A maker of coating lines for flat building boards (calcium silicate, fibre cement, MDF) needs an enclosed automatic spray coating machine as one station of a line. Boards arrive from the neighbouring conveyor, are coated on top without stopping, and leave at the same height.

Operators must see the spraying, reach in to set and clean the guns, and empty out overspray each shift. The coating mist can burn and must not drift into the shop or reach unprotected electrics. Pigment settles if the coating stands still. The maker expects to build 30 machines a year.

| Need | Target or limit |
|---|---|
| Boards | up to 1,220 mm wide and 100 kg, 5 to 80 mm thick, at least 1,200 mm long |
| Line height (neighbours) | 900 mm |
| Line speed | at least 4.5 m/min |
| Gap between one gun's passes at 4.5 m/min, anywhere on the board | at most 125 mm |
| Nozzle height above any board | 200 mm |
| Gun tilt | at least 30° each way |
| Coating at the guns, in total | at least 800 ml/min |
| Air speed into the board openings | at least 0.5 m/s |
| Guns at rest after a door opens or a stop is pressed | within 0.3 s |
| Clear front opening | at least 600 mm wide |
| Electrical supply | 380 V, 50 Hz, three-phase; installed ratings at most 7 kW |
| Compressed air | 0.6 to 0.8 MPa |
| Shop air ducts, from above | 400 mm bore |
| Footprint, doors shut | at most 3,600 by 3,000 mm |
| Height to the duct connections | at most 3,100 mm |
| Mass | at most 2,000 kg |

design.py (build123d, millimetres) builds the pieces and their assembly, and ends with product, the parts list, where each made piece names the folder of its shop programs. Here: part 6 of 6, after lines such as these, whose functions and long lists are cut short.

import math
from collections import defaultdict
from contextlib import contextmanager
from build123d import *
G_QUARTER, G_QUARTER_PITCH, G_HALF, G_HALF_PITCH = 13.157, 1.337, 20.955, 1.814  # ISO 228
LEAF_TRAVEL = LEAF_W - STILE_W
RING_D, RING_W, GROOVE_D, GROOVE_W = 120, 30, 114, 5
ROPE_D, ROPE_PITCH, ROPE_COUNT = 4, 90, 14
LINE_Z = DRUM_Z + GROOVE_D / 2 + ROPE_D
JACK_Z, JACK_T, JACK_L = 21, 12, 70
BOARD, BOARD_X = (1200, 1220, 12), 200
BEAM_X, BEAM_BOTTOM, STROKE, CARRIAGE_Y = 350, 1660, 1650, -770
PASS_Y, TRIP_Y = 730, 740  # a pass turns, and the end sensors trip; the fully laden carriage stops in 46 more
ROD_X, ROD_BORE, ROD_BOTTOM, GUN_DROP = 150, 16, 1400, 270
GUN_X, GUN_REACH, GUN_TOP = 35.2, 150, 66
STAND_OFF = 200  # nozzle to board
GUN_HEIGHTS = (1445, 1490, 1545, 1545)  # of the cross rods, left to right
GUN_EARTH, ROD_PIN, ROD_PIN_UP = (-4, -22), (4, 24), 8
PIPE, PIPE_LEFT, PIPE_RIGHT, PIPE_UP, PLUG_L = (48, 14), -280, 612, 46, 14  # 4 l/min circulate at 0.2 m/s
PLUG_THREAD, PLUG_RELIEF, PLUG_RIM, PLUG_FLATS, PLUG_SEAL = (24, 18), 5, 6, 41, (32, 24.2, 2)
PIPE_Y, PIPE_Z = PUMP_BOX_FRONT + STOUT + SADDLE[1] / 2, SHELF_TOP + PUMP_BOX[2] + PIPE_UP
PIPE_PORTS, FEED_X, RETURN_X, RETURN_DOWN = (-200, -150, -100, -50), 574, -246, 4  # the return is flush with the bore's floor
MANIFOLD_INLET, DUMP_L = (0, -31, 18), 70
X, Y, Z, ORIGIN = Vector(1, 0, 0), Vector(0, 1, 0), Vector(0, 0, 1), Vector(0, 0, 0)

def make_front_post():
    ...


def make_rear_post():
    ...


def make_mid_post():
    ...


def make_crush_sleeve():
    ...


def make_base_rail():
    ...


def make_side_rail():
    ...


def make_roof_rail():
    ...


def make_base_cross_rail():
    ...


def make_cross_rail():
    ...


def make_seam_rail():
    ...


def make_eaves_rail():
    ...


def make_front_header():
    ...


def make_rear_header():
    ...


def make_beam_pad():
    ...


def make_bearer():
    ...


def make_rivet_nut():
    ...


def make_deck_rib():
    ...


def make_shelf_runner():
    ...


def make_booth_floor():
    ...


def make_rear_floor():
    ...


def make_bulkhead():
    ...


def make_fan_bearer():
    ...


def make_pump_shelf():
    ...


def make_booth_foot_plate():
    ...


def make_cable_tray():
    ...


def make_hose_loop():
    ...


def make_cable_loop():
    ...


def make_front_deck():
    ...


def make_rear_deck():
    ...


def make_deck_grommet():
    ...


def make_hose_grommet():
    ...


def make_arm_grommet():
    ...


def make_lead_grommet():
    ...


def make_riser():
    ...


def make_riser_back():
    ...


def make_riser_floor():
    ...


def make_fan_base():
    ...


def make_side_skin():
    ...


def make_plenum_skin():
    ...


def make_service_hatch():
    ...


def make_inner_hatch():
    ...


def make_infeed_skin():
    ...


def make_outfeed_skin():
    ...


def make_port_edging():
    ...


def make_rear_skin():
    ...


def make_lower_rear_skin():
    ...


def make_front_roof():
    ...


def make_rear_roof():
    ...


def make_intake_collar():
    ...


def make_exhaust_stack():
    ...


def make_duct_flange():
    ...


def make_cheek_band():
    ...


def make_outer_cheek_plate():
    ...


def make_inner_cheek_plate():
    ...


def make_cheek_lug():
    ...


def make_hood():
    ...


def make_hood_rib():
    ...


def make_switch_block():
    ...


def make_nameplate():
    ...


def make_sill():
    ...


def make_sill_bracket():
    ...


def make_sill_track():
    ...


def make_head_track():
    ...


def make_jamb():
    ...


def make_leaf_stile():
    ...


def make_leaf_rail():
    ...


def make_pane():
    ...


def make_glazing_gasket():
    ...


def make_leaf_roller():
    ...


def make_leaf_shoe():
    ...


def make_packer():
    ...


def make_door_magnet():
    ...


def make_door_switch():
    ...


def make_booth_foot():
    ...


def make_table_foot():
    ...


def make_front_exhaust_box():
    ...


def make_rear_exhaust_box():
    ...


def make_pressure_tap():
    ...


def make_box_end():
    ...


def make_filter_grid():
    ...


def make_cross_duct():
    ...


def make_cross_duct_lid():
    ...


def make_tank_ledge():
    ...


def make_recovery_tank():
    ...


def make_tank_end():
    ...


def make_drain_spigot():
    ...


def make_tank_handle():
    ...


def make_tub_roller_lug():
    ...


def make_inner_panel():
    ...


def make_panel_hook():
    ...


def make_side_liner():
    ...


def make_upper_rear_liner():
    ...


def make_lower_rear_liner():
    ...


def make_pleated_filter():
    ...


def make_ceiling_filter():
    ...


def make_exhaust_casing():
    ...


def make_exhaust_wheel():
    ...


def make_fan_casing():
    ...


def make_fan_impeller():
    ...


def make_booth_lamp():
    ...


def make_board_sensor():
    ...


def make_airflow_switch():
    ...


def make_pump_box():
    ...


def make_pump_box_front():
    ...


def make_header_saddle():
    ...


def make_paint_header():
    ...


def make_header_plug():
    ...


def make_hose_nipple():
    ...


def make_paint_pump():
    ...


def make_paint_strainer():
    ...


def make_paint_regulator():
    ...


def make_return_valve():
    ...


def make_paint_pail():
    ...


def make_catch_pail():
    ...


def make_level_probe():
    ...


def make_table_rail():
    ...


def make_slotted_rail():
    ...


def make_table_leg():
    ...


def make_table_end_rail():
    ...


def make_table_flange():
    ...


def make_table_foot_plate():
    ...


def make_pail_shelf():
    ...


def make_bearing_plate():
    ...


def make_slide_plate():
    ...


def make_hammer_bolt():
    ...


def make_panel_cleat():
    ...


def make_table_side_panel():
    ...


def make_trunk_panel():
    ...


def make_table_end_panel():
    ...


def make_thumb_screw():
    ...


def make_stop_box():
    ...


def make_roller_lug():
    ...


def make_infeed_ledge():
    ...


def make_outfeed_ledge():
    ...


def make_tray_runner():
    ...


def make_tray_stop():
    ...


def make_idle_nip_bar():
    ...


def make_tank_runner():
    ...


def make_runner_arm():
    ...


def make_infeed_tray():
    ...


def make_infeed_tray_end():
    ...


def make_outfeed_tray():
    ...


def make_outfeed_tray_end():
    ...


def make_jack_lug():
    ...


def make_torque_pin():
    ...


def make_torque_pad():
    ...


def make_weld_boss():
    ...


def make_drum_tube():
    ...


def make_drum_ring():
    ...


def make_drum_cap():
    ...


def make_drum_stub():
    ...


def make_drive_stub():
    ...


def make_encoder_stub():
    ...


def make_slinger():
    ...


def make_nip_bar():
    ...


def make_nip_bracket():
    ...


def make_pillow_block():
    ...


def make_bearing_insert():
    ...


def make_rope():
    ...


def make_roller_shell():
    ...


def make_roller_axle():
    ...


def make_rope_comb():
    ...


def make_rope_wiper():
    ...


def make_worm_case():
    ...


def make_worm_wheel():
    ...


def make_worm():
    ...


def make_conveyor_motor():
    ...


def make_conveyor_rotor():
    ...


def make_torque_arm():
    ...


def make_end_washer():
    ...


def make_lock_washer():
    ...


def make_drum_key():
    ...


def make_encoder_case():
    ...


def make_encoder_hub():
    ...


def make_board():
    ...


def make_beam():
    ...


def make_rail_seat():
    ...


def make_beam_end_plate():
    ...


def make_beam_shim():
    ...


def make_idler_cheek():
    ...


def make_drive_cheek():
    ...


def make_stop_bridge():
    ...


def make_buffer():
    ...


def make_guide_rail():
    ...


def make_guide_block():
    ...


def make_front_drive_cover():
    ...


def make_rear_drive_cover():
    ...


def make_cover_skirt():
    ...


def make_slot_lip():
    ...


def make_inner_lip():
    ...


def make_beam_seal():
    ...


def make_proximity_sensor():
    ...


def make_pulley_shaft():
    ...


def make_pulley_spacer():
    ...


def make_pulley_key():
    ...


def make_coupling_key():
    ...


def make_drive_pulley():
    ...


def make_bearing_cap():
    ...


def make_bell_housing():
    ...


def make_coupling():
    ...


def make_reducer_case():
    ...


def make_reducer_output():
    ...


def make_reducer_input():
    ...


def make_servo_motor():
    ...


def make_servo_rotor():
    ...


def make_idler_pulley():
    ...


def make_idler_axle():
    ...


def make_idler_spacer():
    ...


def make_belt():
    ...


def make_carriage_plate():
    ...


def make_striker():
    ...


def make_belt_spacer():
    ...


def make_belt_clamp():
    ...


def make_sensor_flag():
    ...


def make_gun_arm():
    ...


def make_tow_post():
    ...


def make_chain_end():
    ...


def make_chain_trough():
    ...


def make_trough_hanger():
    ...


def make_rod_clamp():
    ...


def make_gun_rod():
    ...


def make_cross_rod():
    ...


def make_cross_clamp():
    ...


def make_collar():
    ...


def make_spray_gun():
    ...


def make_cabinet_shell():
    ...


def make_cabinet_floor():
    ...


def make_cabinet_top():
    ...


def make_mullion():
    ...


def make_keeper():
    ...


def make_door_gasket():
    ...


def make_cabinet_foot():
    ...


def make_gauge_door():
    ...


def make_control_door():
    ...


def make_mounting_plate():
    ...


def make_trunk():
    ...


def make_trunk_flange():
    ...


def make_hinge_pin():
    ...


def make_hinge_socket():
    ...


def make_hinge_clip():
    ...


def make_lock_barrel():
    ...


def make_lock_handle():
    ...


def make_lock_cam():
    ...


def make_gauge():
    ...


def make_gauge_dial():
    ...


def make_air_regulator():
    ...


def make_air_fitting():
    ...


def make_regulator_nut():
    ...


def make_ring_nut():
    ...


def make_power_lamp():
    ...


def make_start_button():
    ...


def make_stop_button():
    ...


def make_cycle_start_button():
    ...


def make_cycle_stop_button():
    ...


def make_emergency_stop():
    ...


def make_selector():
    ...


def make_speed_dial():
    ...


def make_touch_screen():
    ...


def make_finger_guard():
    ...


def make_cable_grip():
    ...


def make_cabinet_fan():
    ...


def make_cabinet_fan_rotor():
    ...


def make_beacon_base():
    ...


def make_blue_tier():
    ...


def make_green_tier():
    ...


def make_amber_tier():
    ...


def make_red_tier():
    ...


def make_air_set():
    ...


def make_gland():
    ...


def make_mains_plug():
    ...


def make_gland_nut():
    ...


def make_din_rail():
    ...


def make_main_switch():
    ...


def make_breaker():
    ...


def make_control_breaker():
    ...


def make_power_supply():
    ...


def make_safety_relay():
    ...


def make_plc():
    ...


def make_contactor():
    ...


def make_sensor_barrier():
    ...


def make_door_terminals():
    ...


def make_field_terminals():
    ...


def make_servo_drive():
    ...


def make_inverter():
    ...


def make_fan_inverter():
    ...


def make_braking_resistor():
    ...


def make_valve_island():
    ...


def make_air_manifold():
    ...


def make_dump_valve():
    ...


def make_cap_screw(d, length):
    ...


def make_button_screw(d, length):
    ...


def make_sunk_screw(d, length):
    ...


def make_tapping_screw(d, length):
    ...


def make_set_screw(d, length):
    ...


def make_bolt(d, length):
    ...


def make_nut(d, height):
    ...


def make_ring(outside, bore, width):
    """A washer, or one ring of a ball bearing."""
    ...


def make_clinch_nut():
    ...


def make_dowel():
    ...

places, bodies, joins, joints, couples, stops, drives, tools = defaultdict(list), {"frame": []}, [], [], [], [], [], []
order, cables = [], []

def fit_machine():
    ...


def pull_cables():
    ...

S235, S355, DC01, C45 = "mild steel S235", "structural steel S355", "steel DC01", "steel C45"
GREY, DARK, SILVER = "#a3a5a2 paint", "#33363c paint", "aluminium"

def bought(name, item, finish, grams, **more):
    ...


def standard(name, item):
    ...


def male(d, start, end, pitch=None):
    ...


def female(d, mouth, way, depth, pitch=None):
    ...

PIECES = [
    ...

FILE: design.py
    bought("Fan inverter", "frequency inverter driver 400 V 2.2 kW, 5.5 A", "#2c2e33 plastic", 1500),
    bought("Braking resistor", "braking resistor 100 ohm 200 W", "aluminium", 450),
    bought("Valve island", "valve island 24 V 6 W: pump and four trigger solenoid valves", "#3c5f8a plastic", 1100),
    bought("Air manifold", "air manifold G1/2 with nine push-in outlets", "aluminium", 420,
           threads=[female(G_HALF, MANIFOLD_INLET, Y, 14, G_HALF_PITCH)]),
    bought("Dump valve", "3/2 soft-start and dump solenoid valve G1/2, 24 V 3 W, vents when off", "#3c5f8a plastic", 380,
           threads=[male(G_HALF, 0, -10, G_HALF_PITCH)]),
    standard("Cap screw M3x6", "ISO4762 M3x6"),
    standard("Cap screw M5x40", "ISO4762 M5x40"),
    standard("Cap screw M6x16", "ISO4762 M6x16"),
    standard("Cap screw M6x20", "ISO4762 M6x20"),
    standard("Cap screw M6x30", "ISO4762 M6x30"),
    standard("Cap screw M6x40", "ISO4762 M6x40"),
    standard("Cap screw M8x16", "ISO4762 M8x16"),
    standard("Cap screw M8x20", "ISO4762 M8x20"),
    standard("Cap screw M8x25", "ISO4762 M8x25"),
    standard("Cap screw M8x90", "ISO4762 M8x90"),
    standard("Button screw M5x8", "ISO7380 M5x8"),
    standard("Button screw M5x10", "ISO7380 M5x10"),
    standard("Button screw M5x12", "ISO7380 M5x12"),
    standard("Button screw M6x12", "ISO7380 M6x12"),
    standard("Sunk screw M4x12", "ISO10642 M4x12"),
    standard("Set screw M8x8", "ISO4026 M8x8"),
    standard("Set screw M8x10", "ISO4026 M8x10"),
    standard("Bolt M6x12", "ISO4017 M6x12"),
    standard("Bolt M6x16", "ISO4017 M6x16"),
    standard("Bolt M6x20", "ISO4017 M6x20"),
    standard("Bolt M8x16", "ISO4017 M8x16"),
    standard("Bolt M8x25", "ISO4017 M8x25"),
    standard("Bolt M10x25", "ISO4017 M10x25"),
    standard("Bolt M10x70", "ISO4017 M10x70"),
    standard("Bolt M12x25", "ISO4017 M12x25"),
    standard("Bolt M12x35", "ISO4017 M12x35"),
    standard("Bolt M12x100", "ISO4017 M12x100"),
    standard("Bolt M12x110", "ISO4017 M12x110"),
    standard("Earth bolt M8x16", "ISO4017 M8x16"),
    standard("Tapping screw 2.9x9.5", "TAPPING 2.9x9.5"),
    standard("Tapping screw 4.2x9.5", "TAPPING 4.2x9.5"),
    standard("Tapping screw 4.2x13", "TAPPING 4.2x13"),
    standard("Tapping screw 4.2x16", "TAPPING 4.2x16"),
    standard("Tapping screw 4.2x32", "TAPPING 4.2x32"),
    standard("Lock nut M6", "ISO7040 M6"),
    standard("Nut M10", "ISO4032 M10"),
    standard("Nut M12", "ISO4032 M12"),
    bought("Weld nut M12", "hexagon weld nut DIN 929 M12", GREY, 14, material=S235, threads=[female(12, (0, 0, 0), Z, 10)]),
    standard("Sensor nut", "ISO4035 M12x1"),
    standard("Washer M12", "ISO7089 M12"),
    standard("Clinch nut M6", "CLINCH M6"),
    standard("Hinge clip", "DIN6799 5"),
    standard("Dowel", "ISO2338 8x24"),
    standard("Shaft inner ring", "BEARING 6205"),
    standard("Shaft outer ring", "BEARING 6205"),
    standard("Idler inner ring", "BEARING 6204"),
    standard("Idler outer ring", "BEARING 6204"),
]


def copies(name, piece):
    return [place * piece for place in places[name]]


if __name__ == "__main__":
    fit_machine()
    pull_cables()
    assembly = Compound(children=[
        *copies("Front post", make_front_post()),  # Front post
        *copies("Rear post", make_rear_post()),  # Rear post
        *copies("Mid post", make_mid_post()),  # Mid post
        *copies("Crush sleeve", make_crush_sleeve()),  # Crush sleeve
        *copies("Base rail", make_base_rail()),  # Base rail
        *copies("Side rail", make_side_rail()),  # Side rail
        *copies("Roof rail", make_roof_rail()),  # Roof rail
        *copies("Base cross rail", make_base_cross_rail()),  # Base cross rail
        *copies("Cross rail", make_cross_rail()),  # Cross rail
        *copies("Seam rail", make_seam_rail()),  # Seam rail
        *copies("Eaves rail", make_eaves_rail()),  # Eaves rail
        *copies("Front header", make_front_header()),  # Front header
        *copies("Rear header", make_rear_header()),  # Rear header
        *copies("Beam pad", make_beam_pad()),  # Beam pad
        *copies("Bearer", make_bearer()),  # Bearer
        *copies("Rivet nut", make_rivet_nut()),  # Rivet nut
        *copies("Deck rib", make_deck_rib()),  # Deck rib
        *copies("Shelf runner", make_shelf_runner()),  # Shelf runner
        *copies("Booth floor", make_booth_floor()),  # Booth floor
        *copies("Rear floor", make_rear_floor()),  # Rear floor
        *copies("Bulkhead", make_bulkhead()),  # Bulkhead
        *copies("Fan bearer", make_fan_bearer()),  # Fan bearer
        *copies("Pump shelf", make_pump_shelf()),  # Pump shelf
        *copies("Booth foot plate", make_booth_foot_plate()),  # Booth foot plate
        *copies("Cable tray", make_cable_tray()),  # Cable tray
        *copies("Hose loop", make_hose_loop()),  # Hose loop
        *copies("Cable loop", make_cable_loop()),  # Cable loop
        *copies("Front deck", make_front_deck()),  # Front deck
        *copies("Rear deck", make_rear_deck()),  # Rear deck
        *copies("Deck grommet", make_deck_grommet()),  # Deck grommet
        *copies("Hose grommet", make_hose_grommet()),  # Hose grommet
        *copies("Arm grommet", make_arm_grommet()),  # Arm grommet
        *copies("Lead grommet", make_lead_grommet()),  # Lead grommet
        *copies("Riser", make_riser()),  # Riser
        *copies("Riser back", make_riser_back()),  # Riser back
        *copies("Riser floor", make_riser_floor()),  # Riser floor
        *copies("Fan base", make_fan_base()),  # Fan base
        *copies("Side skin", make_side_skin()),  # Side skin
        *copies("Plenum skin", make_plenum_skin()),  # Plenum skin
        *copies("Service hatch", make_service_hatch()),  # Service hatch
        *copies("Inner hatch", make_inner_hatch()),  # Inner hatch
        *copies("Infeed skin", make_infeed_skin()),  # Infeed skin
        *copies("Outfeed skin", make_outfeed_skin()),  # Outfeed skin
        *copies("Port edging", make_port_edging()),  # Port edging
        *copies("Rear skin", make_rear_skin()),  # Rear skin
        *copies("Lower rear skin", make_lower_rear_skin()),  # Lower rear skin
        *copies("Front roof", make_front_roof()),  # Front roof
        *copies("Rear roof", make_rear_roof()),  # Rear roof
        *copies("Intake collar", make_intake_collar()),  # Intake collar
        *copies("Exhaust stack", make_exhaust_stack()),  # Exhaust stack
        *copies("Duct flange", make_duct_flange()),  # Duct flange
        *copies("Cheek band", make_cheek_band()),  # Cheek band
        *copies("Outer cheek plate", make_outer_cheek_plate()),  # Outer cheek plate
        *copies("Inner cheek plate", make_inner_cheek_plate()),  # Inner cheek plate
        *copies("Cheek lug", make_cheek_lug()),  # Cheek lug
        *copies("Hood", make_hood()),  # Hood
        *copies("Hood rib", make_hood_rib()),  # Hood rib
        *copies("Switch block", make_switch_block()),  # Switch block
        *copies("Nameplate", make_nameplate()),  # Nameplate
        *copies("Sill", make_sill()),  # Sill
        *copies("Sill bracket", make_sill_bracket()),  # Sill bracket
        *copies("Sill track", make_sill_track()),  # Sill track
        *copies("Head track", make_head_track()),  # Head track
        *copies("Jamb", make_jamb()),  # Jamb
        *copies("Leaf stile", make_leaf_stile()),  # Leaf stile
        *copies("Leaf rail", make_leaf_rail()),  # Leaf rail
        *copies("Pane", make_pane()),  # Pane
        *copies("Glazing gasket", make_glazing_gasket()),  # Glazing gasket
        *copies("Leaf roller", make_leaf_roller()),  # Leaf roller
        *copies("Leaf shoe", make_leaf_shoe()),  # Leaf shoe
        *copies("Packer", make_packer()),  # Packer
        *copies("Door magnet", make_door_magnet()),  # Door magnet
        *copies("Door switch", make_door_switch()),  # Door switch
        *copies("Booth foot", make_booth_foot()),  # Booth foot
        *copies("Table foot", make_table_foot()),  # Table foot
        *copies("Front exhaust box", make_front_exhaust_box()),  # Front exhaust box
        *copies("Rear exhaust box", make_rear_exhaust_box()),  # Rear exhaust box
        *copies("Pressure tap", make_pressure_tap()),  # Pressure tap
        *copies("Box end", make_box_end()),  # Box end
        *copies("Filter grid", make_filter_grid()),  # Filter grid
        *copies("Cross duct", make_cross_duct()),  # Cross duct
        *copies("Cross duct lid", make_cross_duct_lid()),  # Cross duct lid
        *copies("Tank ledge", make_tank_ledge()),  # Tank ledge
        *copies("Recovery tank", make_recovery_tank()),  # Recovery tank
        *copies("Tank end", make_tank_end()),  # Tank end
        *copies("Drain spigot", make_drain_spigot()),  # Drain spigot
        *copies("Tank handle", make_tank_handle()),  # Tank handle
        *copies("Tub roller lug", make_tub_roller_lug()),  # Tub roller lug
        *copies("Inner panel", make_inner_panel()),  # Inner panel
        *copies("Panel hook", make_panel_hook()),  # Panel hook
        *copies("Side liner", make_side_liner()),  # Side liner
        *copies("Upper rear liner", make_upper_rear_liner()),  # Upper rear liner
        *copies("Lower rear liner", make_lower_rear_liner()),  # Lower rear liner
        *copies("Pleated filter", make_pleated_filter()),  # Pleated filter
        *copies("Ceiling filter", make_ceiling_filter()),  # Ceiling filter
        *copies("Exhaust casing", make_exhaust_casing()),  # Exhaust casing

        *copies("Exhaust wheel", make_exhaust_wheel()),  # Exhaust wheel
        *copies("Fan casing", make_fan_casing()),  # Fan casing
        *copies("Fan impeller", make_fan_impeller()),  # Fan impeller
        *copies("Booth lamp", make_booth_lamp()),  # Booth lamp
        *copies("Board sensor", make_board_sensor()),  # Board sensor
        *copies("Airflow switch", make_airflow_switch()),  # Airflow switch
        *copies("Pump box", make_pump_box()),  # Pump box
        *copies("Pump box front", make_pump_box_front()),  # Pump box front
        *copies("Header saddle", make_header_saddle()),  # Header saddle
        *copies("Paint header", make_paint_header()),  # Paint header
        *copies("Header plug", make_header_plug()),  # Header plug
        *copies("Plug seal", make_ring(*PLUG_SEAL)),  # Plug seal
        *copies("Hose nipple", make_hose_nipple()),  # Hose nipple
        *copies("Paint pump", make_paint_pump()),  # Paint pump
        *copies("Paint strainer", make_paint_strainer()),  # Paint strainer
        *copies("Paint regulator", make_paint_regulator()),  # Paint regulator
        *copies("Return valve", make_return_valve()),  # Return valve
        *copies("Paint pail", make_paint_pail()),  # Paint pail
        *copies("Catch pail", make_catch_pail()),  # Catch pail
        *copies("Level probe", make_level_probe()),  # Level probe
        *copies("Table rail", make_table_rail()),  # Table rail
        *copies("Slotted rail", make_slotted_rail()),  # Slotted rail
        *copies("Table leg", make_table_leg()),  # Table leg
        *copies("Table end rail", make_table_end_rail()),  # Table end rail
        *copies("Table flange", make_table_flange()),  # Table flange
        *copies("Table foot plate", make_table_foot_plate()),  # Table foot plate
        *copies("Pail shelf", make_pail_shelf()),  # Pail shelf
        *copies("Bearing plate", make_bearing_plate()),  # Bearing plate
        *copies("Slide plate", make_slide_plate()),  # Slide plate
        *copies("Hammer bolt", make_hammer_bolt()),  # Hammer bolt
        *copies("Panel cleat", make_panel_cleat()),  # Panel cleat
        *copies("Table side panel", make_table_side_panel()),  # Table side panel
        *copies("Trunk panel", make_trunk_panel()),  # Trunk panel
        *copies("Table end panel", make_table_end_panel()),  # Table end panel
        *copies("Thumb screw", make_thumb_screw()),  # Thumb screw
        *copies("Stop box", make_stop_box()),  # Stop box
        *copies("Roller lug", make_roller_lug()),  # Roller lug
        *copies("Infeed ledge", make_infeed_ledge()),  # Infeed ledge
        *copies("Outfeed ledge", make_outfeed_ledge()),  # Outfeed ledge
        *copies("Tray runner", make_tray_runner()),  # Tray runner
        *copies("Tray stop", make_tray_stop()),  # Tray stop
        *copies("Idle nip bar", make_idle_nip_bar()),  # Idle nip bar
        *copies("Tank runner", make_tank_runner()),  # Tank runner
        *copies("Runner arm", make_runner_arm()),  # Runner arm
        *copies("Infeed tray", make_infeed_tray()),  # Infeed tray
        *copies("Infeed tray end", make_infeed_tray_end()),  # Infeed tray end
        *copies("Outfeed tray", make_outfeed_tray()),  # Outfeed tray
        *copies("Outfeed tray end", make_outfeed_tray_end()),  # Outfeed tray end
        *copies("Jack lug", make_jack_lug()),  # Jack lug
        *copies("Torque pin", make_torque_pin()),  # Torque pin
        *copies("Torque pad", make_torque_pad()),  # Torque pad
        *copies("Weld boss", make_weld_boss()),  # Weld boss
        *copies("Drum tube", make_drum_tube()),  # Drum tube
        *copies("Drum ring", make_drum_ring()),  # Drum ring
        *copies("Drum cap", make_drum_cap()),  # Drum cap
        *copies("Drum stub", make_drum_stub()),  # Drum stub
        *copies("Drive stub", make_drive_stub()),  # Drive stub
        *copies("Encoder stub", make_encoder_stub()),  # Encoder stub
        *copies("Slinger", make_slinger()),  # Slinger
        *copies("Nip bar", make_nip_bar()),  # Nip bar
        *copies("Nip bracket", make_nip_bracket()),  # Nip bracket
        *copies("Pillow block", make_pillow_block()),  # Pillow block
        *copies("Bearing insert", make_bearing_insert()),  # Bearing insert
        *copies("Rope", make_rope()),  # Rope
        *copies("Roller shell", make_roller_shell()),  # Roller shell
        *copies("Roller axle", make_roller_axle()),  # Roller axle
        *copies("Rope comb", make_rope_comb()),  # Rope comb
        *copies("Rope wiper", make_rope_wiper()),  # Rope wiper
        *copies("Worm case", make_worm_case()),  # Worm case
        *copies("Worm wheel", make_worm_wheel()),  # Worm wheel
        *copies("Worm", make_worm()),  # Worm
        *copies("Conveyor motor", make_conveyor_motor()),  # Conveyor motor
        *copies("Conveyor rotor", make_conveyor_rotor()),  # Conveyor rotor
        *copies("Torque arm", make_torque_arm()),  # Torque arm
        *copies("End washer", make_end_washer()),  # End washer
        *copies("Lock washer", make_lock_washer()),  # Lock washer
        *copies("Drum key", make_drum_key()),  # Drum key
        *copies("Encoder case", make_encoder_case()),  # Encoder case
        *copies("Encoder hub", make_encoder_hub()),  # Encoder hub
        *copies("Board", make_board()),  # Board
        *copies("Beam", make_beam()),  # Beam
        *copies("Rail seat", make_rail_seat()),  # Rail seat
        *copies("Beam end plate", make_beam_end_plate()),  # Beam end plate
        *copies("Beam shim", make_beam_shim()),  # Beam shim
        *copies("Idler cheek", make_idler_cheek()),  # Idler cheek
        *copies("Drive cheek", make_drive_cheek()),  # Drive cheek
        *copies("Stop bridge", make_stop_bridge()),  # Stop bridge
        *copies("Buffer", make_buffer()),  # Buffer
        *copies("Guide rail", make_guide_rail()),  # Guide rail
        *copies("Guide block", make_guide_block()),  # Guide block
        *copies("Front drive cover", make_front_drive_cover()),  # Front drive cover
        *copies("Rear drive cover", make_rear_drive_cover()),  # Rear drive cover
        *copies("Cover skirt", make_cover_skirt()),  # Cover skirt
        *copies("Slot lip", make_slot_lip()),  # Slot lip
        *copies("Inner lip", make_inner_lip()),  # Inner lip
        *copies("Beam seal", make_beam_seal()),  # Beam seal
        *copies("Proximity sensor", make_proximity_sensor()),  # Proximity sensor
        *copies("Pulley shaft", make_pulley_shaft()),  # Pulley shaft
        *copies("Pulley spacer", make_pulley_spacer()),  # Pulley spacer
        *copies("Pulley key", make_pulley_key()),  # Pulley key
        *copies("Coupling key", make_coupling_key()),  # Coupling key
        *copies("Drive pulley", make_drive_pulley()),  # Drive pulley
        *copies("Bearing cap", make_bearing_cap()),  # Bearing cap
        *copies("Bell housing", make_bell_housing()),  # Bell housing
        *copies("Coupling", make_coupling()),  # Coupling
        *copies("Reducer case", make_reducer_case()),  # Reducer case
        *copies("Reducer output", make_reducer_output()),  # Reducer output
        *copies("Reducer input", make_reducer_input()),  # Reducer input
        *copies("Servo motor", make_servo_motor()),  # Servo motor
        *copies("Servo rotor", make_servo_rotor()),  # Servo rotor
        *copies("Idler pulley", make_idler_pulley()),  # Idler pulley
        *copies("Idler axle", make_idler_axle()),  # Idler axle
        *copies("Idler spacer", make_idler_spacer()),  # Idler spacer
        *copies("Belt", make_belt()),  # Belt
        *copies("Carriage plate", make_carriage_plate()),  # Carriage plate
        *copies("Striker", make_striker()),  # Striker
        *copies("Belt spacer", make_belt_spacer()),  # Belt spacer
        *copies("Belt clamp", make_belt_clamp()),  # Belt clamp
        *copies("Sensor flag", make_sensor_flag()),  # Sensor flag
        *copies("Gun arm", make_gun_arm()),  # Gun arm
        *copies("Tow post", make_tow_post()),  # Tow post
        *copies("Chain end", make_chain_end()),  # Chain end
        *copies("Chain trough", make_chain_trough()),  # Chain trough
        *copies("Trough hanger", make_trough_hanger()),  # Trough hanger
        *copies("Rod clamp", make_rod_clamp()),  # Rod clamp
        *copies("Gun rod", make_gun_rod()),  # Gun rod
        *copies("Rod pin", make_ring(ROD_PIN[0], 2.4, ROD_PIN[1])),  # Rod pin
        *copies("Cross rod", make_cross_rod()),  # Cross rod
        *copies("Cross clamp", make_cross_clamp()),  # Cross clamp
        *copies("Collar", make_collar()),  # Collar
        *copies("Spray gun", make_spray_gun()),  # Spray gun
        *copies("Cabinet shell", make_cabinet_shell()),  # Cabinet shell
        *copies("Cabinet floor", make_cabinet_floor()),  # Cabinet floor
        *copies("Cabinet top", make_cabinet_top()),  # Cabinet top
        *copies("Mullion", make_mullion()),  # Mullion
        *copies("Keeper", make_keeper()),  # Keeper
        *copies("Door gasket", make_door_gasket()),  # Door gasket
        *copies("Cabinet foot", make_cabinet_foot()),  # Cabinet foot
        *copies("Gauge door", make_gauge_door()),  # Gauge door
        *copies("Control door", make_control_door()),  # Control door
        *copies("Mounting plate", make_mounting_plate()),  # Mounting plate
        *copies("Trunk", make_trunk()),  # Trunk
        *copies("Trunk flange", make_trunk_flange()),  # Trunk flange
        *copies("Hinge pin", make_hinge_pin()),  # Hinge pin
        *copies("Hinge socket", make_hinge_socket()),  # Hinge socket
        *copies("Lock barrel", make_lock_barrel()),  # Lock barrel
        *copies("Lock handle", make_lock_handle()),  # Lock handle
        *copies("Lock cam", make_lock_cam()),  # Lock cam
        *copies("Gauge", make_gauge()),  # Gauge
        *copies("Gauge dial", make_gauge_dial()),  # Gauge dial
        *copies("Air regulator", make_air_regulator()),  # Air regulator
        *copies("Air fitting", make_air_fitting()),  # Air fitting
        *copies("Regulator nut", make_regulator_nut()),  # Regulator nut
        *copies("Ring nut", make_ring_nut()),  # Ring nut
        *copies("Power lamp", make_power_lamp()),  # Power lamp
        *copies("Start button", make_start_button()),  # Start button
        *copies("Stop button", make_stop_button()),  # Stop button
        *copies("Cycle start button", make_cycle_start_button()),  # Cycle start button
        *copies("Cycle stop button", make_cycle_stop_button()),  # Cycle stop button
        *copies("Emergency stop", make_emergency_stop()),  # Emergency stop
        *copies("Selector", make_selector()),  # Selector
        *copies("Speed dial", make_speed_dial()),  # Speed dial
        *copies("Touch screen", make_touch_screen()),  # Touch screen
        *copies("Finger guard", make_finger_guard()),  # Finger guard
        *copies("Cable grip", make_cable_grip()),  # Cable grip
        *copies("Cabinet fan", make_cabinet_fan()),  # Cabinet fan
        *copies("Cabinet fan rotor", make_cabinet_fan_rotor()),  # Cabinet fan rotor
        *copies("Beacon base", make_beacon_base()),  # Beacon base
        *copies("Blue tier", make_blue_tier()),  # Blue tier
        *copies("Green tier", make_green_tier()),  # Green tier
        *copies("Amber tier", make_amber_tier()),  # Amber tier
        *copies("Red tier", make_red_tier()),  # Red tier
        *copies("Air set", make_air_set()),  # Air set
        *copies("Gland", make_gland()),  # Gland
        *copies("Mains plug", make_mains_plug()),  # Mains plug
        *copies("Gland nut", make_gland_nut()),  # Gland nut
        *copies("DIN rail", make_din_rail()),  # DIN rail
        *copies("Main switch", make_main_switch()),  # Main switch
        *copies("Breaker", make_breaker()),  # Breaker
        *copies("Control breaker", make_control_breaker()),  # Control breaker
        *copies("Power supply", make_power_supply()),  # Power supply
        *copies("Safety relay", make_safety_relay()),  # Safety relay
        *copies("PLC", make_plc()),  # PLC
        *copies("Contactor", make_contactor()),  # Contactor
        *copies("Sensor barrier", make_sensor_barrier()),  # Sensor barrier
        *copies("Door terminals", make_door_terminals()),  # Door terminals
        *copies("Field terminals", make_field_terminals()),  # Field terminals
        *copies("Servo drive", make_servo_drive()),  # Servo drive
        *copies("Inverter", make_inverter()),  # Inverter
        *copies("Fan inverter", make_fan_inverter()),  # Fan inverter
        *copies("Braking resistor", make_braking_resistor()),  # Braking resistor
        *copies("Valve island", make_valve_island()),  # Valve island
        *copies("Air manifold", make_air_manifold()),  # Air manifold
        *copies("Dump valve", make_dump_valve()),  # Dump valve
        *copies("Cap screw M3x6", make_cap_screw(3, 6)),  # Cap screw M3x6
        *copies("Cap screw M5x40", make_cap_screw(5, 40)),  # Cap screw M5x40
        *copies("Cap screw M6x16", make_cap_screw(6, 16)),  # Cap screw M6x16
        *copies("Cap screw M6x20", make_cap_screw(6, 20)),  # Cap screw M6x20
        *copies("Cap screw M6x30", make_cap_screw(6, 30)),  # Cap screw M6x30
        *copies("Cap screw M6x40", make_cap_screw(6, 40)),  # Cap screw M6x40
        *copies("Cap screw M8x16", make_cap_screw(8, 16)),  # Cap screw M8x16
        *copies("Cap screw M8x20", make_cap_screw(8, 20)),  # Cap screw M8x20
        *copies("Cap screw M8x25", make_cap_screw(8, 25)),  # Cap screw M8x25
        *copies("Cap screw M8x90", make_cap_screw(8, 90)),  # Cap screw M8x90
        *copies("Button screw M5x8", make_button_screw(5, 8)),  # Button screw M5x8
        *copies("Button screw M5x10", make_button_screw(5, 10)),  # Button screw M5x10
        *copies("Button screw M5x12", make_button_screw(5, 12)),  # Button screw M5x12
        *copies("Button screw M6x12", make_button_screw(6, 12)),  # Button screw M6x12
        *copies("Sunk screw M4x12", make_sunk_screw(4, 12)),  # Sunk screw M4x12
        *copies("Set screw M8x8", make_set_screw(8, 8)),  # Set screw M8x8
        *copies("Set screw M8x10", make_set_screw(8, 10)),  # Set screw M8x10
        *copies("Bolt M6x12", make_bolt(6, 12)),  # Bolt M6x12
        *copies("Bolt M6x16", make_bolt(6, 16)),  # Bolt M6x16
        *copies("Bolt M6x20", make_bolt(6, 20)),  # Bolt M6x20
        *copies("Bolt M8x16", make_bolt(8, 16)),  # Bolt M8x16
        *copies("Bolt M8x25", make_bolt(8, 25)),  # Bolt M8x25
        *copies("Bolt M10x25", make_bolt(10, 25)),  # Bolt M10x25
        *copies("Bolt M10x70", make_bolt(10, JACK_L)),  # Bolt M10x70
        *copies("Bolt M12x25", make_bolt(12, 25)),  # Bolt M12x25
        *copies("Bolt M12x35", make_bolt(12, 35)),  # Bolt M12x35
        *copies("Bolt M12x100", make_bolt(12, 100)),  # Bolt M12x100
        *copies("Bolt M12x110", make_bolt(12, 110)),  # Bolt M12x110
        *copies("Earth bolt M8x16", make_bolt(8, 16)),  # Earth bolt M8x16
        *copies("Tapping screw 2.9x9.5", make_tapping_screw(2.9, 9.5)),  # Tapping screw 2.9x9.5
        *copies("Tapping screw 4.2x9.5", make_tapping_screw(4.2, 9.5)),  # Tapping screw 4.2x9.5
        *copies("Tapping screw 4.2x13", make_tapping_screw(4.2, 13)),  # Tapping screw 4.2x13
        *copies("Tapping screw 4.2x16", make_tapping_screw(4.2, 16)),  # Tapping screw 4.2x16
        *copies("Tapping screw 4.2x32", make_tapping_screw(4.2, 32)),  # Tapping screw 4.2x32
        *copies("Lock nut M6", make_nut(6, 7)),  # Lock nut M6
        *copies("Nut M10", make_nut(10, 8.4)),  # Nut M10
        *copies("Nut M12", make_nut(12, 10.8)),  # Nut M12
        *copies("Weld nut M12", make_nut(12, 10)),  # Weld nut M12
        *copies("Sensor nut", make_nut(12, 6)),  # Sensor nut
        *copies("Washer M12", make_ring(24, 13, 2.5)),  # Washer M12
        *copies("Clinch nut M6", make_clinch_nut()),  # Clinch nut M6
        *copies("Hinge clip", make_hinge_clip()),  # Hinge clip
        *copies("Dowel", make_dowel()),  # Dowel
        *copies("Shaft inner ring", make_ring(33.6, 25, 15)),  # Shaft inner ring
        *copies("Shaft outer ring", make_ring(52, 34.2, 15)),  # Shaft outer ring
        *copies("Idler inner ring", make_ring(28.6, 20, 14)),  # Idler inner ring
        *copies("Idler outer ring", make_ring(47, 29.2, 14)),  # Idler outer ring
    ])

    def spray_pass(end, feed):
        """Both carriages cross the board, against each other, while the conveyor feeds it."""
        move = {"left traverse": end * PASS_Y - CARRIAGE_Y, "right traverse": -end * PASS_Y - CARRIAGE_Y, "conveyor": feed,
                "board": round(math.radians(feed) * (GROOVE_D + ROPE_D) / 2, 1), "supply fan": 10 * feed, "exhaust fan": 10 * feed}
        return {"move": move, "seconds": 1.1}

    drops = [round(LINE_Z + BOARD[2] + STAND_OFF + GUN_REACH - z) for z in GUN_HEIGHTS]
    lowered = {f"mount {k}.slide": max(drop, -GUN_DROP) for k, drop in enumerate(drops, 1)}
    lowered.update({f"holder {k}": drop + GUN_DROP for k, drop in enumerate(drops, 1) if drop < -GUN_DROP})
    nipple = PIPE_Y + PIPE[0] / 2 + 20
    product = {
        "name": "Enclosed automatic spray coating machine",
        "yearly": 30,
        "pieces": dict(PIECES),
        "bodies": bodies,
        "joins": joins,
        "joints": joints,
        "stops": stops,
        "couples": couples,
        "drives": drives,
        "tools": tools,
        # Rails: 3 x 380 V + N + PE, 32 A: CEE plug, 5 x 6 mm2 lead, 32 A main switch, three 10 A breakers of curve C.
        #   With every motor at its rating one phase carries 21.4 A, and 39 A for the 50 ms of a quick stop.
        #   230 V, 2 A: 6 A control breaker, for the two booth lamps (3 x 1 mm2), the cabinet fan and the power supply.
        #   24 V DC, 5 A: power supply, for the PLC, screen, safety relay, barrier, contactor coils, valves, sensors and beacon.
        # Traverse servos, 5.4 A, 14 A peak, no holding brake: contactor 4, breakers 1 and 2, a servo drive with its braking resistor each,
        #   orange 4 x 1.5 mm2 lead; encoder by the green screened lead to the same drive; pulses from the PLC.
        # Conveyor motor, 2 A: breaker 3, contactor 3, inverter, field terminals, 4 x 1.5 mm2; its encoder to a PLC counter.
        # Exhaust fan, 4.6 A: breaker 3, contactor 1, fan inverter (which trims the booth's suction), field terminals, 4 x 1.5 mm2.
        # Supply fan, 2 A: breaker 3, contactor 2 with overload relay, field terminals, 4 x 1.5 mm2; it runs only with the exhaust.
        # Six proximity sensors, the level probe and the airflow switch, intrinsically safe: grey leads, field terminals, sensor barrier, PLC inputs;
        #   the end sensors also go from the barrier straight to the drives' limit inputs. Board sensor: field terminals, PLC.
        # Buttons, selectors, dial, lamp and screen: grey leads, door terminals, PLC. Beacon and valve island: PLC outputs.
        # Three emergency stops (cabinet door and both tables) and four door switches: both channels of the safety relay.
        #   At once it drops contactor 3 and the dump valve, and calls the drives' quick stop (46 mm and 50 ms from 2 m/s);
        #   0.3 s later it opens their safe torque off (stop category 1). The fans run on.
        # The dump valve lies in the air main before the manifold; the airflow switch's barrier contact is in series with its coil.
        #   When the draught fails the PLC also halts the traverses, and drops contactor 4 after 0.3 s; it closes that again
        #   only when the draught has held for five minutes.
        # Earth: green and yellow 6 mm2 from the field terminals to a stud in the cabinet and one on the booth frame, and on by
        #   straps to both cabinet doors, both tables and both pails, and through the chains to the guns, whose clamps are bare.
        "cables": cables,
        "order": order,
        "show": [{"move": {"left inner leaf": LEAF_TRAVEL, "right inner leaf": LEAF_TRAVEL}, "seconds": 0.6},
                 {"move": lowered, "seconds": 0.6},
                 {"move": {"left inner leaf": 0, "right inner leaf": 0}, "seconds": 0.6},
                 *(spray_pass((-1) ** k, 90 * (k + 1)) for k in range(5))],
        "carries": [{"on": ["Roller shell-1", "Roller shell-2", "Roller shell-3"], "newtons": 1000}],
        "spec": {"grams": 1600000,
                 "volts": 380, "watts": 7000,
                 "flows": [{"of": "paint", "bar": 6, "in": [FEED_X, nipple, PIPE_Z], "out": [PIPE_PORTS[0], nipple, PIPE_Z]}]},
    }
